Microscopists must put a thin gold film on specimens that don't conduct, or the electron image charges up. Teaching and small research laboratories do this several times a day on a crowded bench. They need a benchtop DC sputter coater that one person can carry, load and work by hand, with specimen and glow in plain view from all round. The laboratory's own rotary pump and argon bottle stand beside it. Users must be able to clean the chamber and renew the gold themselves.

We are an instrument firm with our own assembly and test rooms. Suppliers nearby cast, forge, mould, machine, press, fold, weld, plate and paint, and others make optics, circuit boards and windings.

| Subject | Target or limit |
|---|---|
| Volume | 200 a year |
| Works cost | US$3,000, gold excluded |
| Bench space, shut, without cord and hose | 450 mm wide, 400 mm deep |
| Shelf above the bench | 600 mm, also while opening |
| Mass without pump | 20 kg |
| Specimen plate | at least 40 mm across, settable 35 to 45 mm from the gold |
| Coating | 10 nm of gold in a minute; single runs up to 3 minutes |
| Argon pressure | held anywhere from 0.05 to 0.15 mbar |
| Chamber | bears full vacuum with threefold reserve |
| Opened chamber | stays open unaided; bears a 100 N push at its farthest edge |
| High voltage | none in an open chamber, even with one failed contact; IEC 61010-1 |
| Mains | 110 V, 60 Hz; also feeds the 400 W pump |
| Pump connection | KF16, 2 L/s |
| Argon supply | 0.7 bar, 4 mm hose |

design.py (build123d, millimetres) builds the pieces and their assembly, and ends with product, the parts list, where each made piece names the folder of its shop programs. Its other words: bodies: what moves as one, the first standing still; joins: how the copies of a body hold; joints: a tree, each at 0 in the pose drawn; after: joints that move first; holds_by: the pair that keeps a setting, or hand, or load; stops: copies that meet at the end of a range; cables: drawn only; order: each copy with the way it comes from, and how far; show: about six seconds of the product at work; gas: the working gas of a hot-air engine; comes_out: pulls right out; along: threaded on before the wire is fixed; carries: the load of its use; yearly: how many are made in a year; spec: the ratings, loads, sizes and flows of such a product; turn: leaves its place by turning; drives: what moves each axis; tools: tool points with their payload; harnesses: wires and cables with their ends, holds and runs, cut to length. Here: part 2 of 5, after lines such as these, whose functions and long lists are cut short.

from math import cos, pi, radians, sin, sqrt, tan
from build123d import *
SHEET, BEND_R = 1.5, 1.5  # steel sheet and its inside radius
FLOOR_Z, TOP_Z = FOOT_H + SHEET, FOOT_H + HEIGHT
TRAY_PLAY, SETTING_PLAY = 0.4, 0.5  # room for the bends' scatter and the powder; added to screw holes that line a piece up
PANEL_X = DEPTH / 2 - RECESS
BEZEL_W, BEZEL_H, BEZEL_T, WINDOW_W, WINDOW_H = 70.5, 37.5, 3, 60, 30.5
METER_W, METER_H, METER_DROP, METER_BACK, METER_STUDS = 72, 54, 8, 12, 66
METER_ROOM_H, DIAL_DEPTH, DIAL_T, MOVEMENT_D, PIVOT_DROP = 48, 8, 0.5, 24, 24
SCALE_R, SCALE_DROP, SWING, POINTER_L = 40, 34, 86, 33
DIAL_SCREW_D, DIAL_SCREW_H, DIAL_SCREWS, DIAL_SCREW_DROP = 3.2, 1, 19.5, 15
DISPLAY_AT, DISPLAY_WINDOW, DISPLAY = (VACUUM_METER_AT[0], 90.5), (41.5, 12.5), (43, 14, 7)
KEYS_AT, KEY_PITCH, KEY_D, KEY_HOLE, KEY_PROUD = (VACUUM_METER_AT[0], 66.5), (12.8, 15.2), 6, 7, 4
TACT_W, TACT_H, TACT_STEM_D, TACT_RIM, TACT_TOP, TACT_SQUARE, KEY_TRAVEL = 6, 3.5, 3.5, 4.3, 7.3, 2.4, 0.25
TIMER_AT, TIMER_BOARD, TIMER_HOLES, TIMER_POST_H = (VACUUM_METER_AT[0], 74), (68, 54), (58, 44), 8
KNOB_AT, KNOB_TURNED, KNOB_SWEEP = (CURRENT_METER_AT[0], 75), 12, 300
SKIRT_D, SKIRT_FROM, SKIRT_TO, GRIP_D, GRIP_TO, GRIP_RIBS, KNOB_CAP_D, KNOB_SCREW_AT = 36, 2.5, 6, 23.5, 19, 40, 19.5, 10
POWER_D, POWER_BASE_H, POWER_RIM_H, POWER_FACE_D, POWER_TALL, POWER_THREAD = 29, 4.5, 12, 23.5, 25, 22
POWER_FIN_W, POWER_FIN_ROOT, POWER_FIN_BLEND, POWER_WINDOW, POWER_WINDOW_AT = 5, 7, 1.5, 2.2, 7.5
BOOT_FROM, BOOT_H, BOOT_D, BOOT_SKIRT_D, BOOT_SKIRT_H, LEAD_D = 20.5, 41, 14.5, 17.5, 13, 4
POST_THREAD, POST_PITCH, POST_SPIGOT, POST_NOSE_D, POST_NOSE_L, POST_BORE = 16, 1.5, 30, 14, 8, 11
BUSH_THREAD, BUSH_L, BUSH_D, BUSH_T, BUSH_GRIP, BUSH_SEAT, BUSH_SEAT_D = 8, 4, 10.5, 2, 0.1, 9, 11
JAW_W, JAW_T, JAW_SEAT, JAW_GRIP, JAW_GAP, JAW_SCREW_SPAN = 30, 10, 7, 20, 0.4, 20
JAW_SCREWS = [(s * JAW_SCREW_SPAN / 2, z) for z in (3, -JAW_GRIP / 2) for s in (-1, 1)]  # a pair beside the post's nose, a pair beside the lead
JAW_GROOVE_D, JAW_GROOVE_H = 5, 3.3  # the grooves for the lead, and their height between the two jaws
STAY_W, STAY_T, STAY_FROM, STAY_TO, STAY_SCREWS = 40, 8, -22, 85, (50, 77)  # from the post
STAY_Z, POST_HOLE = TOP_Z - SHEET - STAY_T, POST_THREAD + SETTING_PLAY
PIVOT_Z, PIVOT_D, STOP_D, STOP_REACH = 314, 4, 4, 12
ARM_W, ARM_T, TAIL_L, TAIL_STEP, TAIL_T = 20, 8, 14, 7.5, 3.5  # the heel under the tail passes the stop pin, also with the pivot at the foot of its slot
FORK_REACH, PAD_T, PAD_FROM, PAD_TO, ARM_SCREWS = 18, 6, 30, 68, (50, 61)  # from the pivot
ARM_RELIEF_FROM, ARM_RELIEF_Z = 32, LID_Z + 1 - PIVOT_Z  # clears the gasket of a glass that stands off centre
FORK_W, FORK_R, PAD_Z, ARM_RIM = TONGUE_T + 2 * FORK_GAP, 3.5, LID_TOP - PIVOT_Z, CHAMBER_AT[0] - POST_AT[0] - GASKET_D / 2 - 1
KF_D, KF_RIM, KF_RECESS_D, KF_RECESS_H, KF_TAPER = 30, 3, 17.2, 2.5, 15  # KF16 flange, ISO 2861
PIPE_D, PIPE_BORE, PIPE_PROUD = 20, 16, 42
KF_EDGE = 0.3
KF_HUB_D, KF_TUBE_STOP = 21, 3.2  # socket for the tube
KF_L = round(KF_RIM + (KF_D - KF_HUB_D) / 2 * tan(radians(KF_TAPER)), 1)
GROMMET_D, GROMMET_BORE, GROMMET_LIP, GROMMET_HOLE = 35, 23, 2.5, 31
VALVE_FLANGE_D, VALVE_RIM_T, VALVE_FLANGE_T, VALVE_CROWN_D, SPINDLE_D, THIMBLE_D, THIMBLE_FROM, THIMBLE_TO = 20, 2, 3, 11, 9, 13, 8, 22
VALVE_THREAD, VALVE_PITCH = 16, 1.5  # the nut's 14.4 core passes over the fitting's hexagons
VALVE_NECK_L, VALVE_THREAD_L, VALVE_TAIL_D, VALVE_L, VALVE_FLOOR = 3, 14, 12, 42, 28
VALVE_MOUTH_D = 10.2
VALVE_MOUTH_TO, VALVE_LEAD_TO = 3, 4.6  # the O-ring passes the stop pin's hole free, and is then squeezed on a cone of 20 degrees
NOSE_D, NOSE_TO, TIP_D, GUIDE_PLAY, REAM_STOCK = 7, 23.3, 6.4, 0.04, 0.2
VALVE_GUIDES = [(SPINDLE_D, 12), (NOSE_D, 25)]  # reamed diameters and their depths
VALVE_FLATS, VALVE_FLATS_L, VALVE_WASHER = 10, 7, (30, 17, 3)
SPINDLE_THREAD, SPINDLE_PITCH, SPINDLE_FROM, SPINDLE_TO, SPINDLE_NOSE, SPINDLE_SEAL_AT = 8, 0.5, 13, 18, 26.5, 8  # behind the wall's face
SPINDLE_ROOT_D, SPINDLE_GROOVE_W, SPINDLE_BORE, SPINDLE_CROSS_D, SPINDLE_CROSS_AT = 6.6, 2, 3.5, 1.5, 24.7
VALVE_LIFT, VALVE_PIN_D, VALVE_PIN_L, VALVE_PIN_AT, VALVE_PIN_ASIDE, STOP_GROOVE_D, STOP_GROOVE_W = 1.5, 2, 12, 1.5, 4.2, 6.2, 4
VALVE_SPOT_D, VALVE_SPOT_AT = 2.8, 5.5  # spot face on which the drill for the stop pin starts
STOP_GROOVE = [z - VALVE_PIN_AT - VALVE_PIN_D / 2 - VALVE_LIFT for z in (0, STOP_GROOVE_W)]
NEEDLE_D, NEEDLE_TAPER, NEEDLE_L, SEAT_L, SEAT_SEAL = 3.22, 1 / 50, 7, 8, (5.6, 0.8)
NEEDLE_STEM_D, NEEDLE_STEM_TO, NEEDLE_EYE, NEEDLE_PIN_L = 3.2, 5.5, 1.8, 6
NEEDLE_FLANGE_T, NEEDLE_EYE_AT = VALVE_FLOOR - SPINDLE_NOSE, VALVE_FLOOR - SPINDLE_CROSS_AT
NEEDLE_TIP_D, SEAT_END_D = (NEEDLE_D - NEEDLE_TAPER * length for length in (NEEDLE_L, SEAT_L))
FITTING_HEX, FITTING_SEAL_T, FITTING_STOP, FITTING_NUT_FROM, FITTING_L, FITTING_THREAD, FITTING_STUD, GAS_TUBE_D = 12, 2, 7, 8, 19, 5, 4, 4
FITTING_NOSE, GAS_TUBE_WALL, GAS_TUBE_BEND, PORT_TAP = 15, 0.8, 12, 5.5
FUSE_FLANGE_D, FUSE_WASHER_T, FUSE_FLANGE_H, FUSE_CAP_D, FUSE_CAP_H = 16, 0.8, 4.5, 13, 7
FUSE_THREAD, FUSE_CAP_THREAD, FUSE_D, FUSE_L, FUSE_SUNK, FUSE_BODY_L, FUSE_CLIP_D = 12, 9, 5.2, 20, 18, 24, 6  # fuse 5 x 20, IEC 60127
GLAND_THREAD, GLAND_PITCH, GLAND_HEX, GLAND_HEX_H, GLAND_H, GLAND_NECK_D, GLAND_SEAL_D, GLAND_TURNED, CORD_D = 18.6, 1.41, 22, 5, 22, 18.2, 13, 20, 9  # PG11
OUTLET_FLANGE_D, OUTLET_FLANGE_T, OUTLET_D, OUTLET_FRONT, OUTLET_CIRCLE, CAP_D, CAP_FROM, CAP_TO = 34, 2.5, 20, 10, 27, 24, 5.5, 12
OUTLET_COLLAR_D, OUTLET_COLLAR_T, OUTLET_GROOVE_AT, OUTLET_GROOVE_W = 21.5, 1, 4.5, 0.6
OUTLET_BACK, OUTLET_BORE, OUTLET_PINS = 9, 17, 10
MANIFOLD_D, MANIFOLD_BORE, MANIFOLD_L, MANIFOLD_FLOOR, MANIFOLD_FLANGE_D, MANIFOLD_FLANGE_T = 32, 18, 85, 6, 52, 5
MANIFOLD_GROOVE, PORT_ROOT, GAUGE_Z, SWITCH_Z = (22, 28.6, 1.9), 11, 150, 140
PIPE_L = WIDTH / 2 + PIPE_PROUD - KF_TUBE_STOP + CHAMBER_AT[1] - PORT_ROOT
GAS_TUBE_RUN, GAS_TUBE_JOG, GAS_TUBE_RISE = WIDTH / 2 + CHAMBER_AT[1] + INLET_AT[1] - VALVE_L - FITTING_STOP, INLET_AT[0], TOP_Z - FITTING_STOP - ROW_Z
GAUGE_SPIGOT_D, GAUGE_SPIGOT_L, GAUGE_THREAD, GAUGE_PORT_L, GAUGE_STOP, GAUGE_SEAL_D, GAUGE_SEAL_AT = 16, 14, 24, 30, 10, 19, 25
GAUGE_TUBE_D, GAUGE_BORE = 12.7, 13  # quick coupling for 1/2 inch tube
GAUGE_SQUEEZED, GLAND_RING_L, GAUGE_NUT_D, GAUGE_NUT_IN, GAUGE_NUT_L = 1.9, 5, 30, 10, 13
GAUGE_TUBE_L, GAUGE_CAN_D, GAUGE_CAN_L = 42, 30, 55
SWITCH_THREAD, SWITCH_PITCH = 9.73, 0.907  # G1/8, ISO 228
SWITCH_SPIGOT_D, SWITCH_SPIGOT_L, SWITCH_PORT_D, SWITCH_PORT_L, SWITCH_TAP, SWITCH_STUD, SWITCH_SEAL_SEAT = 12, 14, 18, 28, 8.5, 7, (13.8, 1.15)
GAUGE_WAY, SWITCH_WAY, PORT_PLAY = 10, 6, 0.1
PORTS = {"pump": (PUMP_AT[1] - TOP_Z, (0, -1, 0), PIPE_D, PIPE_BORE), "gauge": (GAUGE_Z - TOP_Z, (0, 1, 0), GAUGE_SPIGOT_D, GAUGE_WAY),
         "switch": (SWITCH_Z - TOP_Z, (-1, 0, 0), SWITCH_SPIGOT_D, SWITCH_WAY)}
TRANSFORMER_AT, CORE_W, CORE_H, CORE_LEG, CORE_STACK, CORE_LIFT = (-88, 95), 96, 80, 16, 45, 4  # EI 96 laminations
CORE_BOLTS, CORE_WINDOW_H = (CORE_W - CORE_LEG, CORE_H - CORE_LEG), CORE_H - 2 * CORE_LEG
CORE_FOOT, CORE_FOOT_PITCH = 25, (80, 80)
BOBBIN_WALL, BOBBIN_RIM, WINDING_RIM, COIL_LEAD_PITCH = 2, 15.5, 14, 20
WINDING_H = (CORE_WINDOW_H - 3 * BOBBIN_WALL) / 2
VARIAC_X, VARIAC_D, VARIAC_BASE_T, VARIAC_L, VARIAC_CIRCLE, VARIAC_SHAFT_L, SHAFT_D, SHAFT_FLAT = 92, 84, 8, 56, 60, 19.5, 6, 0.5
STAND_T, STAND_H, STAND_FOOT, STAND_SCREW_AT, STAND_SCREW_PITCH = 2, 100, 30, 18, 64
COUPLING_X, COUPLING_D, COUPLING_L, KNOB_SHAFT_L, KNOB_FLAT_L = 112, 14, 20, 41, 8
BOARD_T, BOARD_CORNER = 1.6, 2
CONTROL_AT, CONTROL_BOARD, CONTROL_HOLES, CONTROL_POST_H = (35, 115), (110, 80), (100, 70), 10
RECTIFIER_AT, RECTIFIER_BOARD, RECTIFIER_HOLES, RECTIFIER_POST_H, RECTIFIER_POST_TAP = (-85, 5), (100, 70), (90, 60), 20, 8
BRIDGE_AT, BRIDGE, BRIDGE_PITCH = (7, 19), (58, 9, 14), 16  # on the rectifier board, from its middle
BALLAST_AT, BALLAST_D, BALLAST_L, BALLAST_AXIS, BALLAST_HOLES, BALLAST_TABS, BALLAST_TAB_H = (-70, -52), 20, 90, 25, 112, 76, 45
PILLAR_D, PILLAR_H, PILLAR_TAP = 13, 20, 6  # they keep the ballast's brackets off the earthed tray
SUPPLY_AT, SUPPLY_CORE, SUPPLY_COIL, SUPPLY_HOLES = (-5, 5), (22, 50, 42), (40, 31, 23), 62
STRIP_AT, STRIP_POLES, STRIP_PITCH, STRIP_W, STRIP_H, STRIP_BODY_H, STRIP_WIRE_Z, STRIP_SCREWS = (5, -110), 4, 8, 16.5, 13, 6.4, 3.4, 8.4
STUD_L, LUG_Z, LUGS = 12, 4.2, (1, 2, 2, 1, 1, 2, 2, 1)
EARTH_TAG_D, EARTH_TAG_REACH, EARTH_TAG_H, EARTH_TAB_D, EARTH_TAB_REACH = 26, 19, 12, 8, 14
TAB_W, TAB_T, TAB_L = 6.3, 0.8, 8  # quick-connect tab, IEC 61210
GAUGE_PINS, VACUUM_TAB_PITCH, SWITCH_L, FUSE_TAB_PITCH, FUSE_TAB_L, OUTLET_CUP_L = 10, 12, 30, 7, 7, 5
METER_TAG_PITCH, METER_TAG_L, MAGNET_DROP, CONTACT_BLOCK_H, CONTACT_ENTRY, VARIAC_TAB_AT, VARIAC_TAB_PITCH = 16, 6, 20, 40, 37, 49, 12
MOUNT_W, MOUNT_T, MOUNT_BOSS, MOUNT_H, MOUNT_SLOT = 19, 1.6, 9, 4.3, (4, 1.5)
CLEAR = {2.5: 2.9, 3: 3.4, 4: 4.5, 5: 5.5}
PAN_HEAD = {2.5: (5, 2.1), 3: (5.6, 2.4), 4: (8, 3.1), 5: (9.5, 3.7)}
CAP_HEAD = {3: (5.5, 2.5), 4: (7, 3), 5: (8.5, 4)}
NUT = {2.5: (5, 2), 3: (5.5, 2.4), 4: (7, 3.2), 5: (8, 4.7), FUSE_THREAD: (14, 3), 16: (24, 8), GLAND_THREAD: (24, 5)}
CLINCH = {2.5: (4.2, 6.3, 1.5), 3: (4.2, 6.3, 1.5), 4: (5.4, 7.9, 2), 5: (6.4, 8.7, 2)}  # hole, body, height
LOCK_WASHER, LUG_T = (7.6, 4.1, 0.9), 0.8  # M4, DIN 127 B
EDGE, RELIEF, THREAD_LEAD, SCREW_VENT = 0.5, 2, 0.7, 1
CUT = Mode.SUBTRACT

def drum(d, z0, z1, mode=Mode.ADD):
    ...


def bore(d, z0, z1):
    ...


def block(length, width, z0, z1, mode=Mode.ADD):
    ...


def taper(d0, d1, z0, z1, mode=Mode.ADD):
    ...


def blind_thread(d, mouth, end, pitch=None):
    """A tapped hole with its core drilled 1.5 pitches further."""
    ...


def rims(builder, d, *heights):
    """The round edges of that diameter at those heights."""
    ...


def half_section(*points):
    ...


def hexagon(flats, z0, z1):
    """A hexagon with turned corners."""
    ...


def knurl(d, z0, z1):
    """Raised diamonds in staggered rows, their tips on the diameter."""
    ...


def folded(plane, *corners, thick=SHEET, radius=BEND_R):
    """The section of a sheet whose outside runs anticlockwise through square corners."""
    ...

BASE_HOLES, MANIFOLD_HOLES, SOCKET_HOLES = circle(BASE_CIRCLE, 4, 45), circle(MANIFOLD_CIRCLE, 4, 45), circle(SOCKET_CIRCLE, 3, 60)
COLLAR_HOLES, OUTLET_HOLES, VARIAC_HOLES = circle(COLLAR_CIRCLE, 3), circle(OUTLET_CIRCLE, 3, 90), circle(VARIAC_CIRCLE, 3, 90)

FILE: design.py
def make_post_stay():  # under the roof, it leads a push on the open lid from the post into the base plate
    with BuildPart() as stay:
        with Locations(((STAY_FROM + STAY_TO) / 2, 0)):
            block(STAY_TO - STAY_FROM, STAY_W, 0, STAY_T)
        bore(POST_HOLE, 0, STAY_T)
        with Locations(*[(x, 0) for x in STAY_SCREWS]):
            bore(CLEAR[5], 0, STAY_T)
    return stay.part


def make_hinge_arm():
    half = ARM_T / 2
    with BuildPart() as arm:
        with BuildSketch(Plane.XZ):
            Polygon((-TAIL_L, half), (-TAIL_L, half - TAIL_T), (-TAIL_STEP, half - TAIL_T), (-TAIL_STEP, -half), (ARM_RELIEF_FROM, -half),
                    (ARM_RELIEF_FROM, ARM_RELIEF_Z), (ARM_RIM, ARM_RELIEF_Z), (ARM_RIM, half), align=None)
            Polygon((PAD_FROM, half), (ARM_RIM, half), (ARM_RIM, PAD_Z), (PAD_TO, PAD_Z), (PAD_TO, PAD_Z + PAD_T), (PAD_FROM, PAD_Z + PAD_T), align=None)  # pad on the lid
            Circle(PIVOT_D / 2, mode=CUT)
        extrude(amount=ARM_W / 2, both=True)
        with BuildSketch():
            RectangleRounded(2 * FORK_REACH, FORK_W, FORK_R)
        extrude(amount=half, both=True, mode=CUT)
        with Locations(*[(x, 0) for x in ARM_SCREWS]):
            bore(CLEAR[4], PAD_Z, PAD_Z + PAD_T)
    return arm.part


def make_sleeve(d, hole, length):
    """Washers, standoffs and plain rings."""
    with BuildPart() as sleeve:
        drum(d, 0, length)
        bore(hole, 0, length)
    return sleeve.part


def make_lead_bush():
    """It is slid along its lead and screwed home. It covers both edges of the hole and keeps the loop's length; a pull goes on to the jaws."""
    with BuildPart() as bush:
        drum(BUSH_D, 0, BUSH_T)
        drum(BUSH_THREAD, -BUSH_L, 0)
        bore(LEAD_D - BUSH_GRIP, -BUSH_L, BUSH_T)
        fillet(rims(bush, LEAD_D - BUSH_GRIP, -BUSH_L, BUSH_T) + rims(bush, BUSH_D, BUSH_T), 0.8)
    return bush.part


def make_clamp_jaw(hole):
    """The tapped jaw and its cap close on the post's nose and squeeze the lead below it. A pull on the lead draws them against the post's end."""
    face = JAW_GAP / 2
    with BuildPart() as jaw:
        with Locations((face + JAW_T / 2, 0)):
            block(JAW_T, JAW_W, -JAW_GRIP, JAW_SEAT)
        bore(POST_NOSE_D, 0, JAW_SEAT)
        with Locations(((JAW_GROOVE_H - JAW_GROOVE_D) / 2, 0)):
            bore(JAW_GROOVE_D, -JAW_GRIP, 0)
        with Locations((0, 0, 0), (0, 0, -JAW_GRIP)):  # bell mouths for the red lead
            Sphere(JAW_GROOVE_D / 2, mode=CUT)
        with Locations(*[Location((face, y, z), (0, 90, 0)) for y, z in JAW_SCREWS]):
            bore(hole, 0, JAW_T)
    return jaw.part


# ---- Pump line
def make_manifold_body():
    inner, outer, deep = MANIFOLD_GROOVE
    with BuildPart() as body:
        drum(MANIFOLD_FLANGE_D, -MANIFOLD_FLANGE_T, 0)
        drum(MANIFOLD_D, -MANIFOLD_L, 0)
        chamfer(rims(body, MANIFOLD_D, -MANIFOLD_L) + rims(body, MANIFOLD_FLANGE_D, 0), EDGE)
        with BuildSketch():
            Circle(outer / 2)
            Circle(inner / 2, mode=CUT)
        extrude(amount=-deep, mode=CUT)
        bore(MANIFOLD_BORE, MANIFOLD_FLOOR - MANIFOLD_L, 0)
        with Locations(*MANIFOLD_HOLES):
            bore(CLEAR[4], -MANIFOLD_FLANGE_T, 0)
        for z, way, seat, hole in PORTS.values():
            with Locations(Plane((0, 0, z), z_dir=way)):
                bore(hole, 0, MANIFOLD_D)
                bore(seat + PORT_PLAY, PORT_ROOT, MANIFOLD_D)
    return body.part


def make_pump_tube():
    with BuildPart() as tube:
        with BuildSketch():
            Circle(PIPE_D / 2)
            Circle(PIPE_BORE / 2, mode=CUT)
        extrude(amount=PIPE_L)
    return tube.part


def make_pump_flange():
    """KF16 socket flange, ISO 2861. Its lip is fused to the tube on the vacuum side, so no bead lies under the clamp."""
    with BuildPart() as flange:
        revolve(half_section((0, 0), (0, -KF_L), (KF_HUB_D / 2, -KF_L), (KF_D / 2, -KF_RIM), (KF_D / 2, 0)), Axis.Z)
        chamfer(rims(flange, KF_D, 0, -KF_RIM), KF_EDGE)
        bore(PIPE_BORE, -KF_L, 0)
        bore(KF_RECESS_D, -KF_RECESS_H, 0)
        bore(PIPE_D + PORT_PLAY, -KF_L, -KF_TUBE_STOP)
    return flange.part


def make_grommet():
    with BuildPart() as grommet:
        drum(GROMMET_D, 0, GROMMET_LIP)
        drum(GROMMET_HOLE, -SHEET, 0)
        drum(GROMMET_D, -SHEET - GROMMET_LIP, -SHEET)
        fillet(rims(grommet, GROMMET_D, GROMMET_LIP, -SHEET - GROMMET_LIP), 2.2)
        bore(GROMMET_BORE, -SHEET - GROMMET_LIP, GROMMET_LIP)
    return grommet.part


def make_gauge_port():
    with BuildPart() as port:
        drum(GAUGE_SPIGOT_D, 0, GAUGE_SPIGOT_L)
        drum(GAUGE_THREAD, GAUGE_SPIGOT_L, GAUGE_PORT_L)
        chamfer(rims(port, GAUGE_THREAD, GAUGE_SPIGOT_L, GAUGE_PORT_L), THREAD_LEAD)
        bore(GAUGE_WAY, 0, GAUGE_STOP)
        bore(GAUGE_BORE, GAUGE_STOP, GAUGE_PORT_L)
        bore(GAUGE_SEAL_D, GAUGE_SEAL_AT, GAUGE_PORT_L)
        chamfer(rims(port, GAUGE_SEAL_D, GAUGE_PORT_L) + rims(port, GAUGE_SPIGOT_D, 0), EDGE)
    return port.part


def make_gauge_gland_ring():
    with BuildPart() as ring:
        drum(GAUGE_SEAL_D - 0.1, 0, GLAND_RING_L)
        bore(GAUGE_BORE, 0, GLAND_RING_L)
        chamfer(rims(ring, GAUGE_BORE, GLAND_RING_L), EDGE)
    return ring.part


def make_gauge_nut():
    with BuildPart() as nut:
        drum(GAUGE_NUT_D, 0, GAUGE_NUT_L)
        chamfer(rims(nut, GAUGE_NUT_D, 0, GAUGE_NUT_L), EDGE)
        bore(GAUGE_THREAD, 0, GAUGE_NUT_IN)
        bore(GAUGE_THREAD + 0.4, GAUGE_NUT_IN - RELIEF, GAUGE_NUT_IN)
        bore(GAUGE_BORE, 0, GAUGE_NUT_L)
    return nut.part


def make_gauge_head():
    top = GAUGE_TUBE_L + GAUGE_CAN_L
    with BuildPart() as head:
        drum(GAUGE_TUBE_D, 0, GAUGE_TUBE_L)
        drum(GAUGE_CAN_D, GAUGE_TUBE_L, top)
        fillet(rims(head, GAUGE_CAN_D, GAUGE_TUBE_L, top), 2)
        bore(GAUGE_TUBE_D - 2, 0, top - 10)
        with GridLocations(GAUGE_PINS, 0, 2, 1):  # filament pins
            drum(1.5, top, top + TAB_L)
    return head.part


def make_switch_port():
    with BuildPart() as port:
        drum(SWITCH_SPIGOT_D, 0, SWITCH_SPIGOT_L)
        drum(SWITCH_PORT_D, SWITCH_SPIGOT_L, SWITCH_PORT_L)
        chamfer(rims(port, SWITCH_PORT_D, SWITCH_SPIGOT_L, SWITCH_PORT_L) + rims(port, SWITCH_SPIGOT_D, 0), EDGE)
        bore(SWITCH_WAY, 0, SWITCH_PORT_L)
        blind_thread(SWITCH_THREAD, SWITCH_PORT_L, SWITCH_PORT_L - SWITCH_TAP, SWITCH_PITCH)
        bore(SWITCH_SEAL_SEAT[0], SWITCH_PORT_L - SWITCH_SEAL_SEAT[1], SWITCH_PORT_L)
    return port.part


def make_vacuum_switch():
    with BuildPart() as switch:
        drum(26, 6, SWITCH_L)
        fillet(rims(switch, 26, SWITCH_L), 2)
        add(hexagon(19, 0, 6))
        drum(SWITCH_THREAD, -SWITCH_STUD, 0)
        bore(4, -SWITCH_STUD, 6)
        with GridLocations(0, VACUUM_TAB_PITCH, 1, 2):
            block(TAB_W, TAB_T, SWITCH_L, SWITCH_L + TAB_L)
    return switch.part


# ---- Gas line
def make_valve_body():
    """The needle's flange shuts the gas off on an O-ring and stops on the floor round it, so its cone can't jam in the lapped seat."""
    with BuildPart() as body:
        drum(VALVE_FLANGE_D, 0, VALVE_RIM_T)
        taper(VALVE_FLANGE_D, VALVE_CROWN_D, VALVE_RIM_T, VALVE_FLANGE_T)
        drum(VALVE_THREAD, -VALVE_THREAD_L, 0)  # barrel, bores and seat
        drum(VALVE_TAIL_D, -VALVE_L, 0)
        chamfer(rims(body, VALVE_THREAD, -VALVE_THREAD_L), THREAD_LEAD * VALVE_PITCH)
        bore(VALVE_MOUTH_D, -VALVE_MOUTH_TO, VALVE_FLANGE_T)
        taper(SPINDLE_D, VALVE_MOUTH_D, -VALVE_LEAD_TO, -VALVE_MOUTH_TO, CUT)
        for (d, reamed), drilled in zip(VALVE_GUIDES, (SPINDLE_FROM, VALVE_FLOOR)):
            bore(d, -reamed, 0)
            bore(d - REAM_STOCK, -drilled, 0)
        blind_thread(SPINDLE_THREAD, -SPINDLE_FROM, -SPINDLE_TO - 1, SPINDLE_PITCH)
        bore(SEAT_SEAL[0], -VALVE_FLOOR - SEAT_SEAL[1], 0)
        taper(SEAT_END_D, NEEDLE_D, -VALVE_FLOOR - SEAT_L, -VALVE_FLOOR, CUT)
        blind_thread(FITTING_THREAD, -VALVE_L, PORT_TAP - VALVE_L)
        with GridLocations(VALVE_FLATS + VALVE_TAIL_D, 0, 2, 1):  # spanner flats
            block(VALVE_TAIL_D, VALVE_TAIL_D, -VALVE_L, VALVE_FLATS_L - VALVE_L, CUT)
        with Locations(Location((VALVE_PIN_ASIDE, 0, -VALVE_PIN_AT), (-90, 0, 0))):  # the stop pin crosses the mouth's side, on the air side of the seal
            bore(VALVE_PIN_D, -VALVE_THREAD, VALVE_THREAD)
            bore(VALVE_SPOT_D, VALVE_SPOT_AT, VALVE_THREAD)
    return body.part


def make_valve_spindle(knurled=True):
    """Its lands and its nose run in two reamed guides, which take the side load of hand and hose. The gas runs down its bore and out of a cross hole."""
    land, nose = SPINDLE_D - GUIDE_PLAY, NOSE_D - GUIDE_PLAY
    with BuildPart() as spindle:
        drum(THIMBLE_D, THIMBLE_FROM, THIMBLE_TO)
        chamfer(rims(spindle, THIMBLE_D, THIMBLE_FROM, THIMBLE_TO), EDGE)
        drum(land, STOP_GROOVE[1], THIMBLE_FROM)
        drum(STOP_GROOVE_D, *STOP_GROOVE)  # stop groove, O-ring groove, thread and nose
        drum(SPINDLE_THREAD, EDGE - SPINDLE_TO, -SPINDLE_FROM)
        drum(SPINDLE_ROOT_D, -SPINDLE_FROM, STOP_GROOVE[0])
        drum(land, SPINDLE_GROOVE_W / 2 - SPINDLE_SEAL_AT, STOP_GROOVE[0])
        drum(land, RELIEF - SPINDLE_FROM, -SPINDLE_GROOVE_W / 2 - SPINDLE_SEAL_AT)
        taper(nose, SPINDLE_THREAD, -SPINDLE_TO, EDGE - SPINDLE_TO)
        drum(nose, -NOSE_TO, -SPINDLE_TO)
        taper(TIP_D, nose, -NOSE_TO - EDGE, -NOSE_TO)
        drum(TIP_D, -SPINDLE_NOSE, -NOSE_TO)
        chamfer(rims(spindle, TIP_D, -SPINDLE_NOSE), 0.2)
        blind_thread(FITTING_THREAD, THIMBLE_TO, THIMBLE_TO - PORT_TAP)
        bore(SPINDLE_BORE, -SPINDLE_NOSE, THIMBLE_TO)
        with Locations((0, 0, -SPINDLE_CROSS_AT)), Locations(Rot(90, 0, 0), Rot(0, 90, 0)):  # one for the needle's pin, one for the gas
            bore(SPINDLE_CROSS_D, -TIP_D, TIP_D)
        if knurled:
            knurl(THIMBLE_D, THIMBLE_FROM, THIMBLE_TO)
    return spindle.part


def make_valve_needle():
    """It floats on a pin in the spindle's bore and follows its seat alone, so no side load reaches the cone. The gas keeps it drawn against the pin; a turn opens a gap of 0.005."""
    with BuildPart() as needle:
        taper(NEEDLE_TIP_D, NEEDLE_D, -NEEDLE_L, 0)
        drum(TIP_D, 0, NEEDLE_FLANGE_T)
        drum(NEEDLE_STEM_D, NEEDLE_FLANGE_T, NEEDLE_STEM_TO)
        chamfer(rims(needle, NEEDLE_TIP_D, -NEEDLE_L) + rims(needle, NEEDLE_STEM_D, NEEDLE_STEM_TO), EDGE)
        with Locations(Location((0, 0, NEEDLE_EYE_AT), (90, 0, 0))):
            bore(NEEDLE_EYE, -TIP_D, TIP_D)
    return needle.part


def make_fitting_body():
    with BuildPart() as body:
        add(hexagon(FITTING_HEX, FITTING_SEAL_T, FITTING_STOP))
        drum(FITTING_THREAD, -FITTING_STUD, FITTING_SEAL_T)
        drum(2 * GAS_TUBE_D, FITTING_STOP, FITTING_NOSE)
        bore(GAS_TUBE_D - 2 * GAS_TUBE_WALL, -FITTING_STUD, FITTING_L)
        bore(GAS_TUBE_D, FITTING_STOP, FITTING_L)
    return body.part


def make_fitting_nut():
    with BuildPart() as nut:
        drum(FITTING_HEX - 0.2, FITTING_NUT_FROM, FITTING_L)
        chamfer(nut.edges().group_by(Axis.Z)[-1], EDGE)
        add(hexagon(FITTING_HEX, FITTING_NUT_FROM, FITTING_L - 2.5))
        bore(2 * GAS_TUBE_D, FITTING_NUT_FROM, FITTING_NOSE)
        bore(GAS_TUBE_D, FITTING_NUT_FROM, FITTING_L)
    return nut.part


def make_gas_tube():
    with BuildPart() as tube:
        with BuildLine():
            FilletPolyline((0, 0, GAS_TUBE_RISE), (0, 0, GAS_TUBE_JOG), (-GAS_TUBE_JOG, 0, 0), (-GAS_TUBE_JOG, -GAS_TUBE_RUN, 0), radius=GAS_TUBE_BEND)
        with BuildSketch(Plane.XY.offset(GAS_TUBE_RISE)):
            Circle(GAS_TUBE_D / 2)
            Circle(GAS_TUBE_D / 2 - GAS_TUBE_WALL, mode=CUT)
        sweep()
    return tube.part


# ---- Mains fittings
def make_fuse_holder():
    with BuildPart() as holder:
        drum(FUSE_FLANGE_D, FUSE_WASHER_T, FUSE_FLANGE_H)
        fillet(rims(holder, FUSE_FLANGE_D, FUSE_FLANGE_H), 0.8)
        drum(FUSE_THREAD, -10, FUSE_WASHER_T)
        drum(FUSE_THREAD - 2, -FUSE_BODY_L, 0)
        bore(FUSE_CAP_THREAD, -RELIEF, FUSE_FLANGE_H)
        bore(FUSE_D + 0.4, -FUSE_SUNK, 0)
        with GridLocations(0, FUSE_TAB_PITCH, 1, 2):  # 4.8 tabs
            block(4.8, 0.5, -FUSE_BODY_L - FUSE_TAB_L, -FUSE_BODY_L)
    return holder.part


def make_fuse_cap():
    top = FUSE_FLANGE_H + FUSE_CAP_H
    with BuildPart() as cap:
        taper(FUSE_CAP_D, FUSE_CAP_D - 1, FUSE_FLANGE_H, top)
        fillet(cap.edges().group_by(Axis.Z)[-1], 0.8)
        with PolarLocations(FUSE_CAP_D / 2, 24, 7.5):
            block(1.4, 0.6, FUSE_FLANGE_H + 1, top, CUT)
        drum(FUSE_CAP_THREAD, -1, FUSE_FLANGE_H)
        bore(FUSE_CLIP_D, -1, FUSE_L - FUSE_SUNK)
    return cap.part


def make_fuse():
    with BuildPart() as fuse:
        drum(FUSE_D - 0.4, 0, FUSE_L)
        drum(FUSE_D, 0, 5)
        drum(FUSE_D, FUSE_L - 5, FUSE_L)
    return fuse.part


def make_gland_body():
    with BuildPart() as body:
        add(hexagon(GLAND_HEX, 0, GLAND_HEX_H))
        drum(GLAND_THREAD, -8, 0)
        drum(GLAND_NECK_D, GLAND_HEX_H, GLAND_H - 7)
        bore(CORD_D + 1.8, -8, GLAND_H)
        bore(GLAND_SEAL_D, GLAND_HEX_H, GLAND_H)
    return body.part


def make_gland_dome():
    with BuildPart() as dome:
        drum(GLAND_HEX - 0.2, GLAND_HEX_H + EDGE, GLAND_H)
        fillet(dome.edges().group_by(Axis.Z)[-1], 6)
        add(hexagon(GLAND_HEX, GLAND_HEX_H + EDGE, GLAND_H - 6.5))
        bore(GLAND_NECK_D, GLAND_HEX_H, GLAND_H - 7)
        bore(GLAND_SEAL_D, GLAND_HEX_H, GLAND_H)
    return dome.part


def make_outlet_shell():
    with BuildPart() as shell:
        drum(OUTLET_FLANGE_D, 0, OUTLET_FLANGE_T)
        fillet(rims(shell, OUTLET_FLANGE_D, OUTLET_FLANGE_T), 0.8)
        drum(OUTLET_COLLAR_D, 0, OUTLET_FLANGE_T + OUTLET_COLLAR_T)
        drum(OUTLET_D, -OUTLET_BACK, OUTLET_FRONT)
        with BuildSketch(Plane.XZ), Locations((OUTLET_D / 2, OUTLET_GROOVE_AT)):  # ring groove behind the cap
            Rectangle(2 * OUTLET_GROOVE_W, OUTLET_GROOVE_W)
        revolve(axis=Axis.Z, mode=CUT)
        bore(OUTLET_BORE, -OUTLET_BACK, OUTLET_FRONT)
        with Locations(*OUTLET_HOLES):
            bore(CLEAR[2.5], 0, OUTLET_FLANGE_T)
    return shell.part


def make_outlet_insert():  # three female contacts with solder cups
    with BuildPart() as insert:
        drum(OUTLET_BORE, -OUTLET_BACK, OUTLET_FRONT - 1)
        with PolarLocations(OUTLET_PINS / 2, 3, 90):
            drum(2.5, -OUTLET_BACK - OUTLET_CUP_L, -OUTLET_BACK)
            bore(2.5, 0, OUTLET_FRONT)
    return insert.part


def make_outlet_cap():
    with BuildPart() as cap:
        drum(CAP_D, CAP_FROM, CAP_TO)
        fillet(rims(cap, CAP_D, CAP_TO), 0.6)
        with BuildSketch(Plane.XZ.rotated((0, 0, 130))), Locations((CAP_D / 2, (CAP_FROM + CAP_TO) / 2)):  # strap
            SlotOverall(9, 5.2)
            SlotOverall(7, 3.2, mode=CUT)
        extrude(amount=3, both=True)
        bore(OUTLET_D - 0.6, CAP_FROM, OUTLET_FRONT)
        bore(CAP_D - 5, CAP_TO - 0.3, CAP_TO)
        bore(4, CAP_TO - 0.6, CAP_TO)
    return cap.part


# ---- Instruments and controls; for most of them z = 0 is the face of the panel, for the display and keys it is the timer's board
def make_meter_bezel():
    with BuildPart() as bezel:
        block(BEZEL_W, BEZEL_H, 0, BEZEL_T)
        with BuildSketch(Plane.XY.offset(EDGE)):
            Rectangle(WINDOW_W, WINDOW_H)
        with BuildSketch(Plane.XY.offset(BEZEL_T)):
            Rectangle(BEZEL_W - 1.5, BEZEL_H - 1.5)
        loft(mode=CUT)
        block(WINDOW_W, WINDOW_H, 0, EDGE, CUT)
        with GridLocations(METER_STUDS, 0, 2, 1):
            drum(2.5, -METER_BACK - 4, 0)
    return bezel.part


def make_meter_case():
    with BuildPart() as case:
        with Locations((0, -METER_DROP)):
            block(METER_W, METER_H, -METER_BACK, -SHEET)
            block(WINDOW_W, METER_ROOM_H, -DIAL_DEPTH, -SHEET, CUT)
        with GridLocations(METER_STUDS, 0, 2, 1):
            bore(CLEAR[2.5], -METER_BACK, 0)
        with Locations((0, -MAGNET_DROP)):  # magnet housing and terminals
            drum(MOVEMENT_D + 4, -2 * METER_BACK, -METER_BACK)
            with GridLocations(METER_TAG_PITCH, 0, 2, 1):
                block(TAB_T, 3, -2 * METER_BACK - METER_TAG_L, -2 * METER_BACK)
    return case.part


def make_meter_glass():
    with BuildPart() as glass:
        with Locations((0, -METER_DROP)):
            block(WINDOW_W, METER_ROOM_H, -SHEET - 1, -SHEET)
    return glass.part


def make_meter_movement():
    with BuildPart() as movement:
        with Locations((0, -PIVOT_DROP)):
            drum(MOVEMENT_D, -DIAL_DEPTH, 2 - DIAL_DEPTH)
            bore(1.6, 0.5 - DIAL_DEPTH, 2 - DIAL_DEPTH)
        with Locations((0, -METER_DROP)):
            block(WINDOW_W, METER_ROOM_H, -DIAL_DEPTH, 0, Mode.INTERSECT)
    return movement.part


def make_meter_pointer():
    with BuildPart() as pointer:
        drum(1.5, 0.5 - DIAL_DEPTH, 3 - DIAL_DEPTH)
        with Locations((0, POINTER_L / 2)):
            block(0.5, POINTER_L, 2.6 - DIAL_DEPTH, 3 - DIAL_DEPTH)
    return pointer.part


def make_dial(ticks, arc=False):
    """The ticks stand on a flat arc and point at the pivot."""
    face, off = DIAL_T - DIAL_DEPTH, SCALE_DROP - PIVOT_DROP
    reach = lambda angle: sqrt(SCALE_R ** 2 - (off * sin(radians(angle))) ** 2) - off * cos(radians(angle))
    with BuildPart() as dial:
        with Locations((0, -METER_DROP)):
            block(WINDOW_W, METER_ROOM_H, -DIAL_DEPTH, face)
        with Locations((0, -PIVOT_DROP)):
            bore(MOVEMENT_D, -DIAL_DEPTH, face)
        with BuildSketch(Plane.XY.offset(face)):
            if arc:
                with Locations((0, -SCALE_DROP)):
                    Circle(SCALE_R + 0.15)
                    Circle(SCALE_R - 0.15, mode=CUT)
                    Rectangle(2 * reach(SWING / 2) * sin(radians(SWING / 2)), 2 * SCALE_R, align=(Align.CENTER, Align.MIN), mode=Mode.INTERSECT)
            for angle, start, end in ticks:
                with Locations(Location((0, -PIVOT_DROP), -angle)), Locations((0, reach(angle) + (start + end) / 2)):
                    Rectangle(0.35, end - start)
        extrude(amount=-0.2, mode=CUT)
        with Locations((0, -DIAL_SCREW_DROP, face)), GridLocations(DIAL_SCREWS, 0, 2, 1):  # heads of the dial's screws
            taper(DIAL_SCREW_D, 0.8 * DIAL_SCREW_D, 0, DIAL_SCREW_H)
            with PolarLocations(0, 2, angular_range=180):
                block(0.55 * DIAL_SCREW_D, 0.4, DIAL_SCREW_H / 2, DIAL_SCREW_H, CUT)
    return dial.part

def make_display():
    """Four seven-segment digits and a colon."""
    length, width, high = DISPLAY
    with BuildPart() as display:
        block(length, width, 0, high)
        with BuildSketch(Plane.XY.offset(high)):
            with GridLocations(8, 0, 4, 1):
                with GridLocations(0, 3.4, 1, 3):
                    Rectangle(3, 0.7)
                with GridLocations(4, 3.4, 2, 2):
                    Rectangle(0.7, 2.6)
            with GridLocations(0, 3, 1, 2):
                Circle(0.45)
        extrude(amount=-0.1, mode=CUT)
    return display.part


def make_key_switch():
    with BuildPart() as switch:
        block(TACT_W, TACT_W, 0, TACT_H)
        bore(TACT_STEM_D + 0.2, TACT_H - 0.8 - KEY_TRAVEL, TACT_H)
        with GridLocations(TACT_W + 1.5, 4.5, 2, 2):
            block(1.5, 0.7, 0, 0.3)
    return switch.part


def make_key_plunger():
    with BuildPart() as plunger:
        drum(TACT_STEM_D, TACT_H - 0.8, TACT_RIM)
        block(TACT_SQUARE, TACT_SQUARE, TACT_RIM, TACT_TOP)
    return plunger.part


def make_key_cap():
    with BuildPart() as cap:
        drum(KEY_D, TACT_RIM, TIMER_POST_H + SHEET + KEY_PROUD)
        fillet(cap.edges().group_by(Axis.Z)[-1], 1)
        block(TACT_SQUARE - 0.04, TACT_SQUARE - 0.04, TACT_RIM, TACT_TOP, CUT)
    return cap.part


def make_knob_grip():
    with BuildPart() as grip:
        drum(GRIP_D, SKIRT_TO, GRIP_TO)
        chamfer(rims(grip, GRIP_D, GRIP_TO), 0.7)
        with PolarLocations(GRIP_D / 2 + 0.15, GRIP_RIBS, 180 / GRIP_RIBS):
            bore(1.2, SKIRT_TO, GRIP_TO)
        drum(KNOB_CAP_D, SKIRT_FROM, SKIRT_TO)
        bore(KNOB_CAP_D, GRIP_TO - EDGE, GRIP_TO)
        bore(SHAFT_D, SKIRT_FROM, COUPLING_X + KNOB_SHAFT_L - PANEL_X)
        with Locations(Location((0, 0, KNOB_SCREW_AT), (90, 0, 0))):
            bore(4, 0, GRIP_D)
    return grip.part


def make_knob_skirt():
    with BuildPart() as skirt:
        drum(SKIRT_D, SKIRT_FROM, SKIRT_FROM + 1.5)
        taper(SKIRT_D, GRIP_D, SKIRT_FROM + 1.5, SKIRT_TO)
        bore(KNOB_CAP_D, SKIRT_FROM, SKIRT_TO)
        with BuildSketch(Plane.XY.offset(SKIRT_TO)):  # index mark
            Polygon((-1.5, GRIP_D / 2 + 0.2), (1.5, GRIP_D / 2 + 0.2), (0, SKIRT_D / 2 - 1), align=None)
        extrude(amount=-2, mode=CUT)
    return skirt.part


def make_knob_cap():
    with BuildPart() as cap:
        drum(KNOB_CAP_D, GRIP_TO - EDGE, GRIP_TO + 0.3)
        chamfer(cap.edges().group_by(Axis.Z)[-1], 0.3)
    return cap.part


def make_power_head():
    with BuildPart() as head:
        drum(POWER_D + 0.5, 0, POWER_BASE_H)
        drum(POWER_D - 2, POWER_BASE_H, 2 * POWER_BASE_H)
        bore(POWER_FACE_D + 0.3, POWER_BASE_H, POWER_RIM_H)
        drum(POWER_THREAD, -12, 0)
        drum(POWER_THREAD - 1.2, -13, -12)  # catch groove for the contact block
        taper(POWER_THREAD - 1.2, POWER_THREAD, -16, -13)
        with Locations((0, POWER_THREAD / 2 + 0.5)):  # lug in the notch of the panel
            block(3, 2.4, -1.2, 0)
        bore(12.2, -12, POWER_BASE_H)
    return head.part


def make_power_bezel():
    with BuildPart() as bezel:
        drum(POWER_D, POWER_BASE_H, POWER_RIM_H)
        fillet(rims(bezel, POWER_D, POWER_RIM_H), 2)
        bore(POWER_FACE_D + 0.3, POWER_BASE_H, POWER_RIM_H)
        bore(POWER_D - 2, POWER_BASE_H, 2 * POWER_BASE_H)
    return bezel.part


def make_power_handle():
    half, face = POWER_FACE_D / 2 - 0.5, POWER_RIM_H + EDGE
    with BuildPart() as handle:
        with BuildSketch(Plane.YZ):
            Polygon((-half, POWER_RIM_H), (half, POWER_RIM_H), (half - 1, POWER_TALL), (4 - half, POWER_TALL), (-half, POWER_TALL - 1.5), align=None)
        extrude(amount=POWER_FACE_D / 2, both=True)
        drum(POWER_FACE_D, POWER_RIM_H, POWER_TALL, Mode.INTERSECT)
        with BuildSketch(Plane.XZ) as flanks:  # they taper, and blend into the face
            Polygon((0, POWER_RIM_H), (half, POWER_RIM_H), (half, face), (POWER_FIN_ROOT / 2, face), (POWER_FIN_W / 2, POWER_TALL), (0, POWER_TALL), align=None)
            fillet(flanks.vertices().sort_by_distance((POWER_FIN_ROOT / 2, face))[0], POWER_FIN_BLEND)
            fillet(flanks.vertices().sort_by_distance((POWER_FIN_W / 2, POWER_TALL))[0], 0.6)
            mirror(about=Plane.YZ)
        extrude(amount=POWER_FACE_D / 2, both=True, mode=Mode.INTERSECT)
        with Locations((0, POWER_WINDOW_AT)):  # window at the pointing end
            block(POWER_WINDOW, POWER_WINDOW, POWER_TALL - EDGE, POWER_TALL, CUT)
        drum(POWER_FACE_D, POWER_BASE_H, face)
        drum(12, -11, POWER_BASE_H)
    return handle.part


def make_power_nut():
    with BuildPart() as nut:
        drum(28.6, -SHEET - 5, -SHEET)
        bore(POWER_THREAD, -SHEET - 5, -SHEET)
        with PolarLocations(14.6, 12):
            bore(2.4, -SHEET - 5, -SHEET)
    return nut.part


def make_power_contacts():
    with BuildPart() as contacts:
        block(30, 34, -20, -12)
        bore(POWER_THREAD + 0.1, -16, -13)
        bore(POWER_THREAD - 1, -13, -12)
        block(30, 8, -16, -12, CUT)
        block(9.8, CONTACT_BLOCK_H, -45, -20)
        with GridLocations(0, 30, 1, 2):  # terminal screws
            bore(6.6, -45, -41)
            drum(5.8, -43, -41)
        with GridLocations(0, CONTACT_BLOCK_H, 1, 2):  # wire entries
            block(5, 8, -CONTACT_ENTRY - 2, 2 - CONTACT_ENTRY, CUT)
    return contacts.part


def make_knob_shaft():
    with BuildPart() as shaft:
        drum(SHAFT_D - 0.04, 0, KNOB_SHAFT_L)
        chamfer(shaft.edges().filter_by(GeomType.CIRCLE), EDGE)
        with Locations((0, SHAFT_D / 2)):  # flats for the set screws
            block(SHAFT_D, 2 * SHAFT_FLAT, 0, COUPLING_L / 2, CUT)
        with Locations((0, -SHAFT_D / 2)):
            block(SHAFT_D, 2 * SHAFT_FLAT, KNOB_SHAFT_L - KNOB_FLAT_L, KNOB_SHAFT_L, CUT)
    return shaft.part


def make_shaft_coupling():
    with BuildPart() as coupling:
        Cylinder(COUPLING_D / 2, COUPLING_L)
        bore(SHAFT_D, -COUPLING_L, COUPLING_L)
        chamfer(coupling.edges().filter_by(GeomType.CIRCLE), EDGE)
        with Locations(Rot(-90, 0, 0)), GridLocations(0, COUPLING_L / 2, 1, 2):
            bore(4, 0, COUPLING_D)
    return coupling.part


# ---- Power parts
def make_variac_base():
    with BuildPart() as base:
        drum(VARIAC_D, -VARIAC_BASE_T, 0)
        drum(30, -VARIAC_L - 3, 0)
        with Locations((VARIAC_D / 2, 0)):  # terminal board
            block(24, 36, -VARIAC_BASE_T, 0)
        with Locations((VARIAC_TAB_AT, 0)), GridLocations(0, VARIAC_TAB_PITCH, 1, 3):
            block(TAB_T, TAB_W, -VARIAC_BASE_T - TAB_L, -VARIAC_BASE_T)
        bore(SHAFT_D + 0.05, -2 * VARIAC_L, 0)
        with Locations(*VARIAC_HOLES):
            bore(4, -VARIAC_BASE_T, 0)
    return base.part


def make_variac_winding():
    with BuildPart() as winding:
        drum(VARIAC_D - 4, -VARIAC_L, -VARIAC_BASE_T)
        bore(30, -VARIAC_L, 0)
        fillet(winding.edges().filter_by(GeomType.CIRCLE), 5)
    return winding.part


def make_variac_rotor():  # shaft, brush arm and carbon brush
    with BuildPart() as rotor:
        drum(SHAFT_D - 0.04, -VARIAC_L - 3, VARIAC_SHAFT_L)
        drum(36, -VARIAC_L - 8, -VARIAC_L - 3)
        with Locations((0, 24)):
            block(12, 24, -VARIAC_L - 8, -VARIAC_L - 5)
        with Locations((0, 30)):
            block(4, 8, -VARIAC_L - 5, -VARIAC_L)
        with Locations((0, SHAFT_D / 2)):
            block(SHAFT_D, 2 * SHAFT_FLAT, VARIAC_SHAFT_L - COUPLING_L / 2, VARIAC_SHAFT_L, CUT)
    return rotor.part


def make_variac_bracket():
    with BuildPart() as bracket:
        extrude(folded(Plane.XZ, (0, STAND_H), (0, 0), (STAND_FOOT, 0), thick=STAND_T, radius=STAND_T), amount=VARIAC_D / 2, both=True)
        with BuildSketch(Plane.YZ), Locations((0, KNOB_AT[1] - FLOOR_Z)):
            Circle(SHAFT_D)
            with Locations(*VARIAC_HOLES):
                Circle(CLEAR[4] / 2 + SETTING_PLAY)
        extrude(amount=STAND_T, mode=CUT)
        with Locations((STAND_SCREW_AT, 0)), GridLocations(0, STAND_SCREW_PITCH, 1, 2):
            bore(CLEAR[4] + SETTING_PLAY, 0, STAND_T)
    return bracket.part


def make_transformer_core():  # the laminations and their four bolts
    head = hexagon(NUT[5][0], 0, NUT[5][1])
    with BuildPart() as core:
        with BuildSketch():
            Rectangle(CORE_W, CORE_H)
            with GridLocations(3 * CORE_LEG, 0, 2, 1):
                Rectangle(CORE_LEG, CORE_WINDOW_H, mode=CUT)
        extrude(amount=CORE_STACK / 2)
        with Locations((0, 0, CORE_STACK / 2 + SHEET)), GridLocations(*CORE_BOLTS, 2, 2):
            drum(5, -SHEET, 0)
            add(head)
        mirror(about=Plane.XY)
    return core.part


def round_leg(rim):
    """An outline at that distance round the core's middle leg."""
    with BuildSketch() as outline:
        RectangleRounded(2 * (CORE_LEG + rim), CORE_STACK + 2 * rim, rim)
    return outline.sketch


def make_transformer_bobbin():  # two chambers
    with BuildPart() as bobbin:
        with BuildSketch(*[Plane.XY.offset(k * (WINDING_H + BOBBIN_WALL)) for k in range(3)]):
            add(round_leg(BOBBIN_RIM))
        extrude(amount=BOBBIN_WALL)
        extrude(round_leg(BOBBIN_WALL), amount=CORE_WINDOW_H)
        block(2 * CORE_LEG, CORE_STACK, 0, CORE_WINDOW_H, CUT)
    return bobbin.part


def make_transformer_winding():
    with BuildPart() as winding:
        extrude(round_leg(WINDING_RIM), amount=WINDING_H)
        extrude(round_leg(BOBBIN_WALL), amount=WINDING_H, mode=CUT)
    return winding.part


def make_transformer_frame():
    with BuildPart() as frame:
        extrude(folded(Plane.YZ, (0, CORE_LIFT + CORE_H), (0, 0), (CORE_FOOT, 0)), amount=CORE_W / 2, both=True)
        with BuildSketch(Plane.XZ), Locations((0, CORE_LIFT + CORE_H / 2)):
            RectangleRounded(CORE_W - 2 * CORE_LEG + 2, CORE_WINDOW_H + 2, 1)
            with GridLocations(*CORE_BOLTS, 2, 2):
                Circle(CLEAR[5] / 2)
        extrude(amount=-SHEET, mode=CUT)
        with Locations((0, (CORE_FOOT_PITCH[1] - CORE_STACK) / 2)), GridLocations(CORE_FOOT_PITCH[0], 0, 2, 1):
            bore(CLEAR[4] + SETTING_PLAY, 0, SHEET)
    return frame.part


def make_board(size, holes):
    with BuildPart() as board:
        with BuildSketch():
            RectangleRounded(*size, BOARD_CORNER)
            with GridLocations(*holes, 2, 2):
                Circle(1.6, mode=CUT)
        extrude(amount=BOARD_T)
    return board.part


def make_timer_board():
    return make_board(TIMER_BOARD, TIMER_HOLES)


def make_control_board():
    return make_board(CONTROL_BOARD, CONTROL_HOLES)


def make_rectifier_board():  # bridge, capacitor, bleeder and meter shunt
    return make_board(RECTIFIER_BOARD, RECTIFIER_HOLES)


def make_rectifier_bridge():
    length, width, high = BRIDGE
    with BuildPart() as bridge:
        block(length, width, 0, high)
        fillet(bridge.edges().filter_by(Axis.Z), 1)
    return bridge.part


def make_insulating_post():
    with BuildPart() as post:
        add(hexagon(NUT[3][0], 0, RECTIFIER_POST_H))
        bore(3, 0, RECTIFIER_POST_TAP)
        bore(3, RECTIFIER_POST_H - RECTIFIER_POST_TAP, RECTIFIER_POST_H)
    return post.part


def make_ballast_pillar():
    with BuildPart() as pillar:
        drum(PILLAR_D, 0, PILLAR_H)
        chamfer(rims(pillar, PILLAR_D, 0, PILLAR_H), EDGE)
        bore(4, 0, PILLAR_TAP)
        bore(4, PILLAR_H - PILLAR_TAP, PILLAR_H)
    return pillar.part


def make_ballast_resistor():
    with BuildPart() as resistor:
        with GridLocations(BALLAST_TABS, 0, 2, 1):
            block(TAB_W, TAB_T, BALLAST_AXIS, BALLAST_TAB_H)
        with Locations(Location((0, 0, BALLAST_AXIS), (0, 90, 0))):
            Cylinder(BALLAST_D / 2, BALLAST_L)
            Cylinder(BALLAST_D / 2 - 4, BALLAST_L, mode=CUT)
    return resistor.part


def make_ballast_foot():
    with BuildPart() as foot:
        extrude(folded(Plane.XZ, (BALLAST_L / 2, BALLAST_AXIS + 8), (BALLAST_L / 2, 0), (BALLAST_HOLES / 2 + 6, 0)), amount=8, both=True)
        with Locations(Location((BALLAST_L / 2, 0, BALLAST_AXIS), (0, 90, 0))):
            drum(BALLAST_D - 8, -4, 0)
        with Locations((BALLAST_HOLES / 2, 0)):
            bore(CLEAR[4], 0, SHEET)
    return foot.part


def make_supply_core():
    deep, wide, high = SUPPLY_CORE
    with BuildPart() as core:
        block(deep, wide, 0, high)
        block(deep, SUPPLY_HOLES + 12, 0, SHEET)
        with Locations((0, 0, high / 2)):
            Box(*SUPPLY_COIL, mode=CUT)
        with GridLocations(0, SUPPLY_HOLES, 1, 2):
            bore(CLEAR[4], 0, SHEET)
    return core.part


def make_supply_coil():
    with BuildPart() as coil:
        with Locations((0, 0, SUPPLY_CORE[2] / 2)):
            Box(*SUPPLY_COIL)
        fillet(coil.edges().filter_by(Axis.Z), 7)
    return coil.part


def make_strip_housing():
    with BuildPart() as housing:
        block(STRIP_POLES * STRIP_PITCH - 3, 5, 0, 2.5)
        with GridLocations(STRIP_PITCH, 0, STRIP_POLES, 1):
            block(STRIP_PITCH - 1, STRIP_W, 0, STRIP_BODY_H)
            with GridLocations(0, STRIP_SCREWS, 1, 2):
                drum(6.1, 0, STRIP_H)
                bore(4.5, STRIP_WIRE_Z, STRIP_H)
            with Locations(Location((0, 0, STRIP_WIRE_Z), (90, 0, 0))):
                bore(4.4, -STRIP_W, STRIP_W)
        with GridLocations(STRIP_PITCH, 0, STRIP_POLES - 1, 1):
            bore(2.7, 0, STRIP_H)
    return housing.part


def make_strip_terminal():  # a brass tube with two clamp screws
    with BuildPart() as terminal:
        with GridLocations(0, STRIP_SCREWS, 1, 2):
            drum(2.5, STRIP_WIRE_Z, STRIP_H - 3)
            drum(4, STRIP_H - 3.5, STRIP_H - 1.5)
            block(4, 0.8, STRIP_H - 2.4, STRIP_H, CUT)
        with Locations(Location((0, 0, STRIP_WIRE_Z), (90, 0, 0))):
            Cylinder(2.2, STRIP_W - 4)
            Cylinder(1.4, STRIP_W, mode=CUT)
    return terminal.part


def make_tie_mount():
    with BuildPart() as mount:
        block(MOUNT_W, MOUNT_W, 0, MOUNT_T)
        block(MOUNT_BOSS, MOUNT_BOSS, 0, MOUNT_H)
        fillet(mount.edges().filter_by(Axis.Z), 1.5)
        with PolarLocations(0, 2, angular_range=180):
            block(MOUNT_W, MOUNT_SLOT[0], MOUNT_T, MOUNT_T + MOUNT_SLOT[1], CUT)
    return mount.part


def make_earth_tag():
    with BuildPart() as tag:
        drum(EARTH_TAG_D, 0, LUG_T)
        extrude(folded(Plane.XZ, (0, 0), (EARTH_TAG_REACH, 0), (EARTH_TAG_REACH, EARTH_TAG_H), thick=LUG_T, radius=LUG_T), amount=TAB_W / 2, both=True)
        bore(POST_THREAD + 0.3, 0, LUG_T)
    return tag.part


def make_earth_tab():
    with BuildPart() as tab:
        with BuildSketch():
            Circle(EARTH_TAB_D / 2)
            Rectangle(TAB_W, EARTH_TAB_REACH, align=(Align.CENTER, Align.MIN))
            Circle(4.3 / 2, mode=CUT)
        extrude(amount=LUG_T)
    return tab.part


# ---- Standard parts
def make_pan_screw(d, length, head=None):
    across, high = head or PAN_HEAD[d]
    with BuildPart() as screw:
        drum(across, 0, high)
        fillet(rims(screw, across, high), 0.6 * high)
        drum(d, -length, 0)
        with BuildSketch(Plane.XZ, Plane.YZ):  # cross recess
            Polygon((-0.15 * d, 0.2 * high), (0.15 * d, 0.2 * high), (0.55 * d, high), (-0.55 * d, high), align=None)
        extrude(amount=0.11 * d, both=True, mode=CUT)
    return screw.part


def make_cap_screw(d, length, vented=False):
    across, key = CAP_HEAD[d]
    with BuildPart() as screw:
        drum(across, 0, d)
        chamfer(rims(screw, across, d), 0.1 * d)
        drum(d, -length, 0)
        with BuildSketch(Plane.XY.offset(d)):
            RegularPolygon(key / 2, 6, major_radius=False)
        extrude(amount=-0.55 * d, mode=CUT)
        if vented:
            bore(SCREW_VENT, -length, d)
    return screw.part


def make_set_screw(d, length):
    with BuildPart() as screw:
        drum(d, -length, 0)
        chamfer(rims(screw, d, -length), 0.12 * d)
        with BuildSketch():
            RegularPolygon(d / 4, 6, major_radius=False)
        extrude(amount=-0.58 * d, mode=CUT)
    return screw.part


def make_nut(d):
    flats, high = NUT[d]
    with BuildPart() as nut:
        add(hexagon(flats, 0, high))
        bore(d, 0, high)
    return nut.part


def make_clinch_nut(d):
    hole, across, high = CLINCH[d]
    with BuildPart() as nut:
        drum(across, 0, high)
        drum(hole, -0.9, 0)
        bore(d, -0.9, high)
    return nut.part


def make_spring_pin(d, length):
    with BuildPart() as pin:
        drum(d + 0.04, 0, length)
        chamfer(pin.edges().filter_by(GeomType.CIRCLE), 0.1 * d)
        bore(0.6 * d, 0, length)
        with Locations((0, d / 2)):
            block(0.12 * d, d, 0, length, CUT)
    return pin.part


def make_spring_washer():
    across, hole, thick = LOCK_WASHER
    with BuildPart() as washer:
        drum(across, 0, thick)
        bore(hole, 0, thick)
        with Locations(Location((across / 2, 0, thick / 2), (30, 0, 0))):
            Box(across / 2, 0.3, 4 * thick, mode=CUT)
    return washer.part


def make_earth_stud():
    with BuildPart() as stud:
        drum(5.5, 0, 1)
        drum(4, 1, STUD_L)
    return stud.part


def make_o_ring(inside, cord):
    with BuildPart() as ring:
        Torus((inside + cord) / 2, cord / 2)
    return ring.part


# ---- Places
def on_panel(at, out=0):
    return Plane((PANEL_X + out, *at), x_dir=(0, 1, 0), z_dir=(1, 0, 0)).location
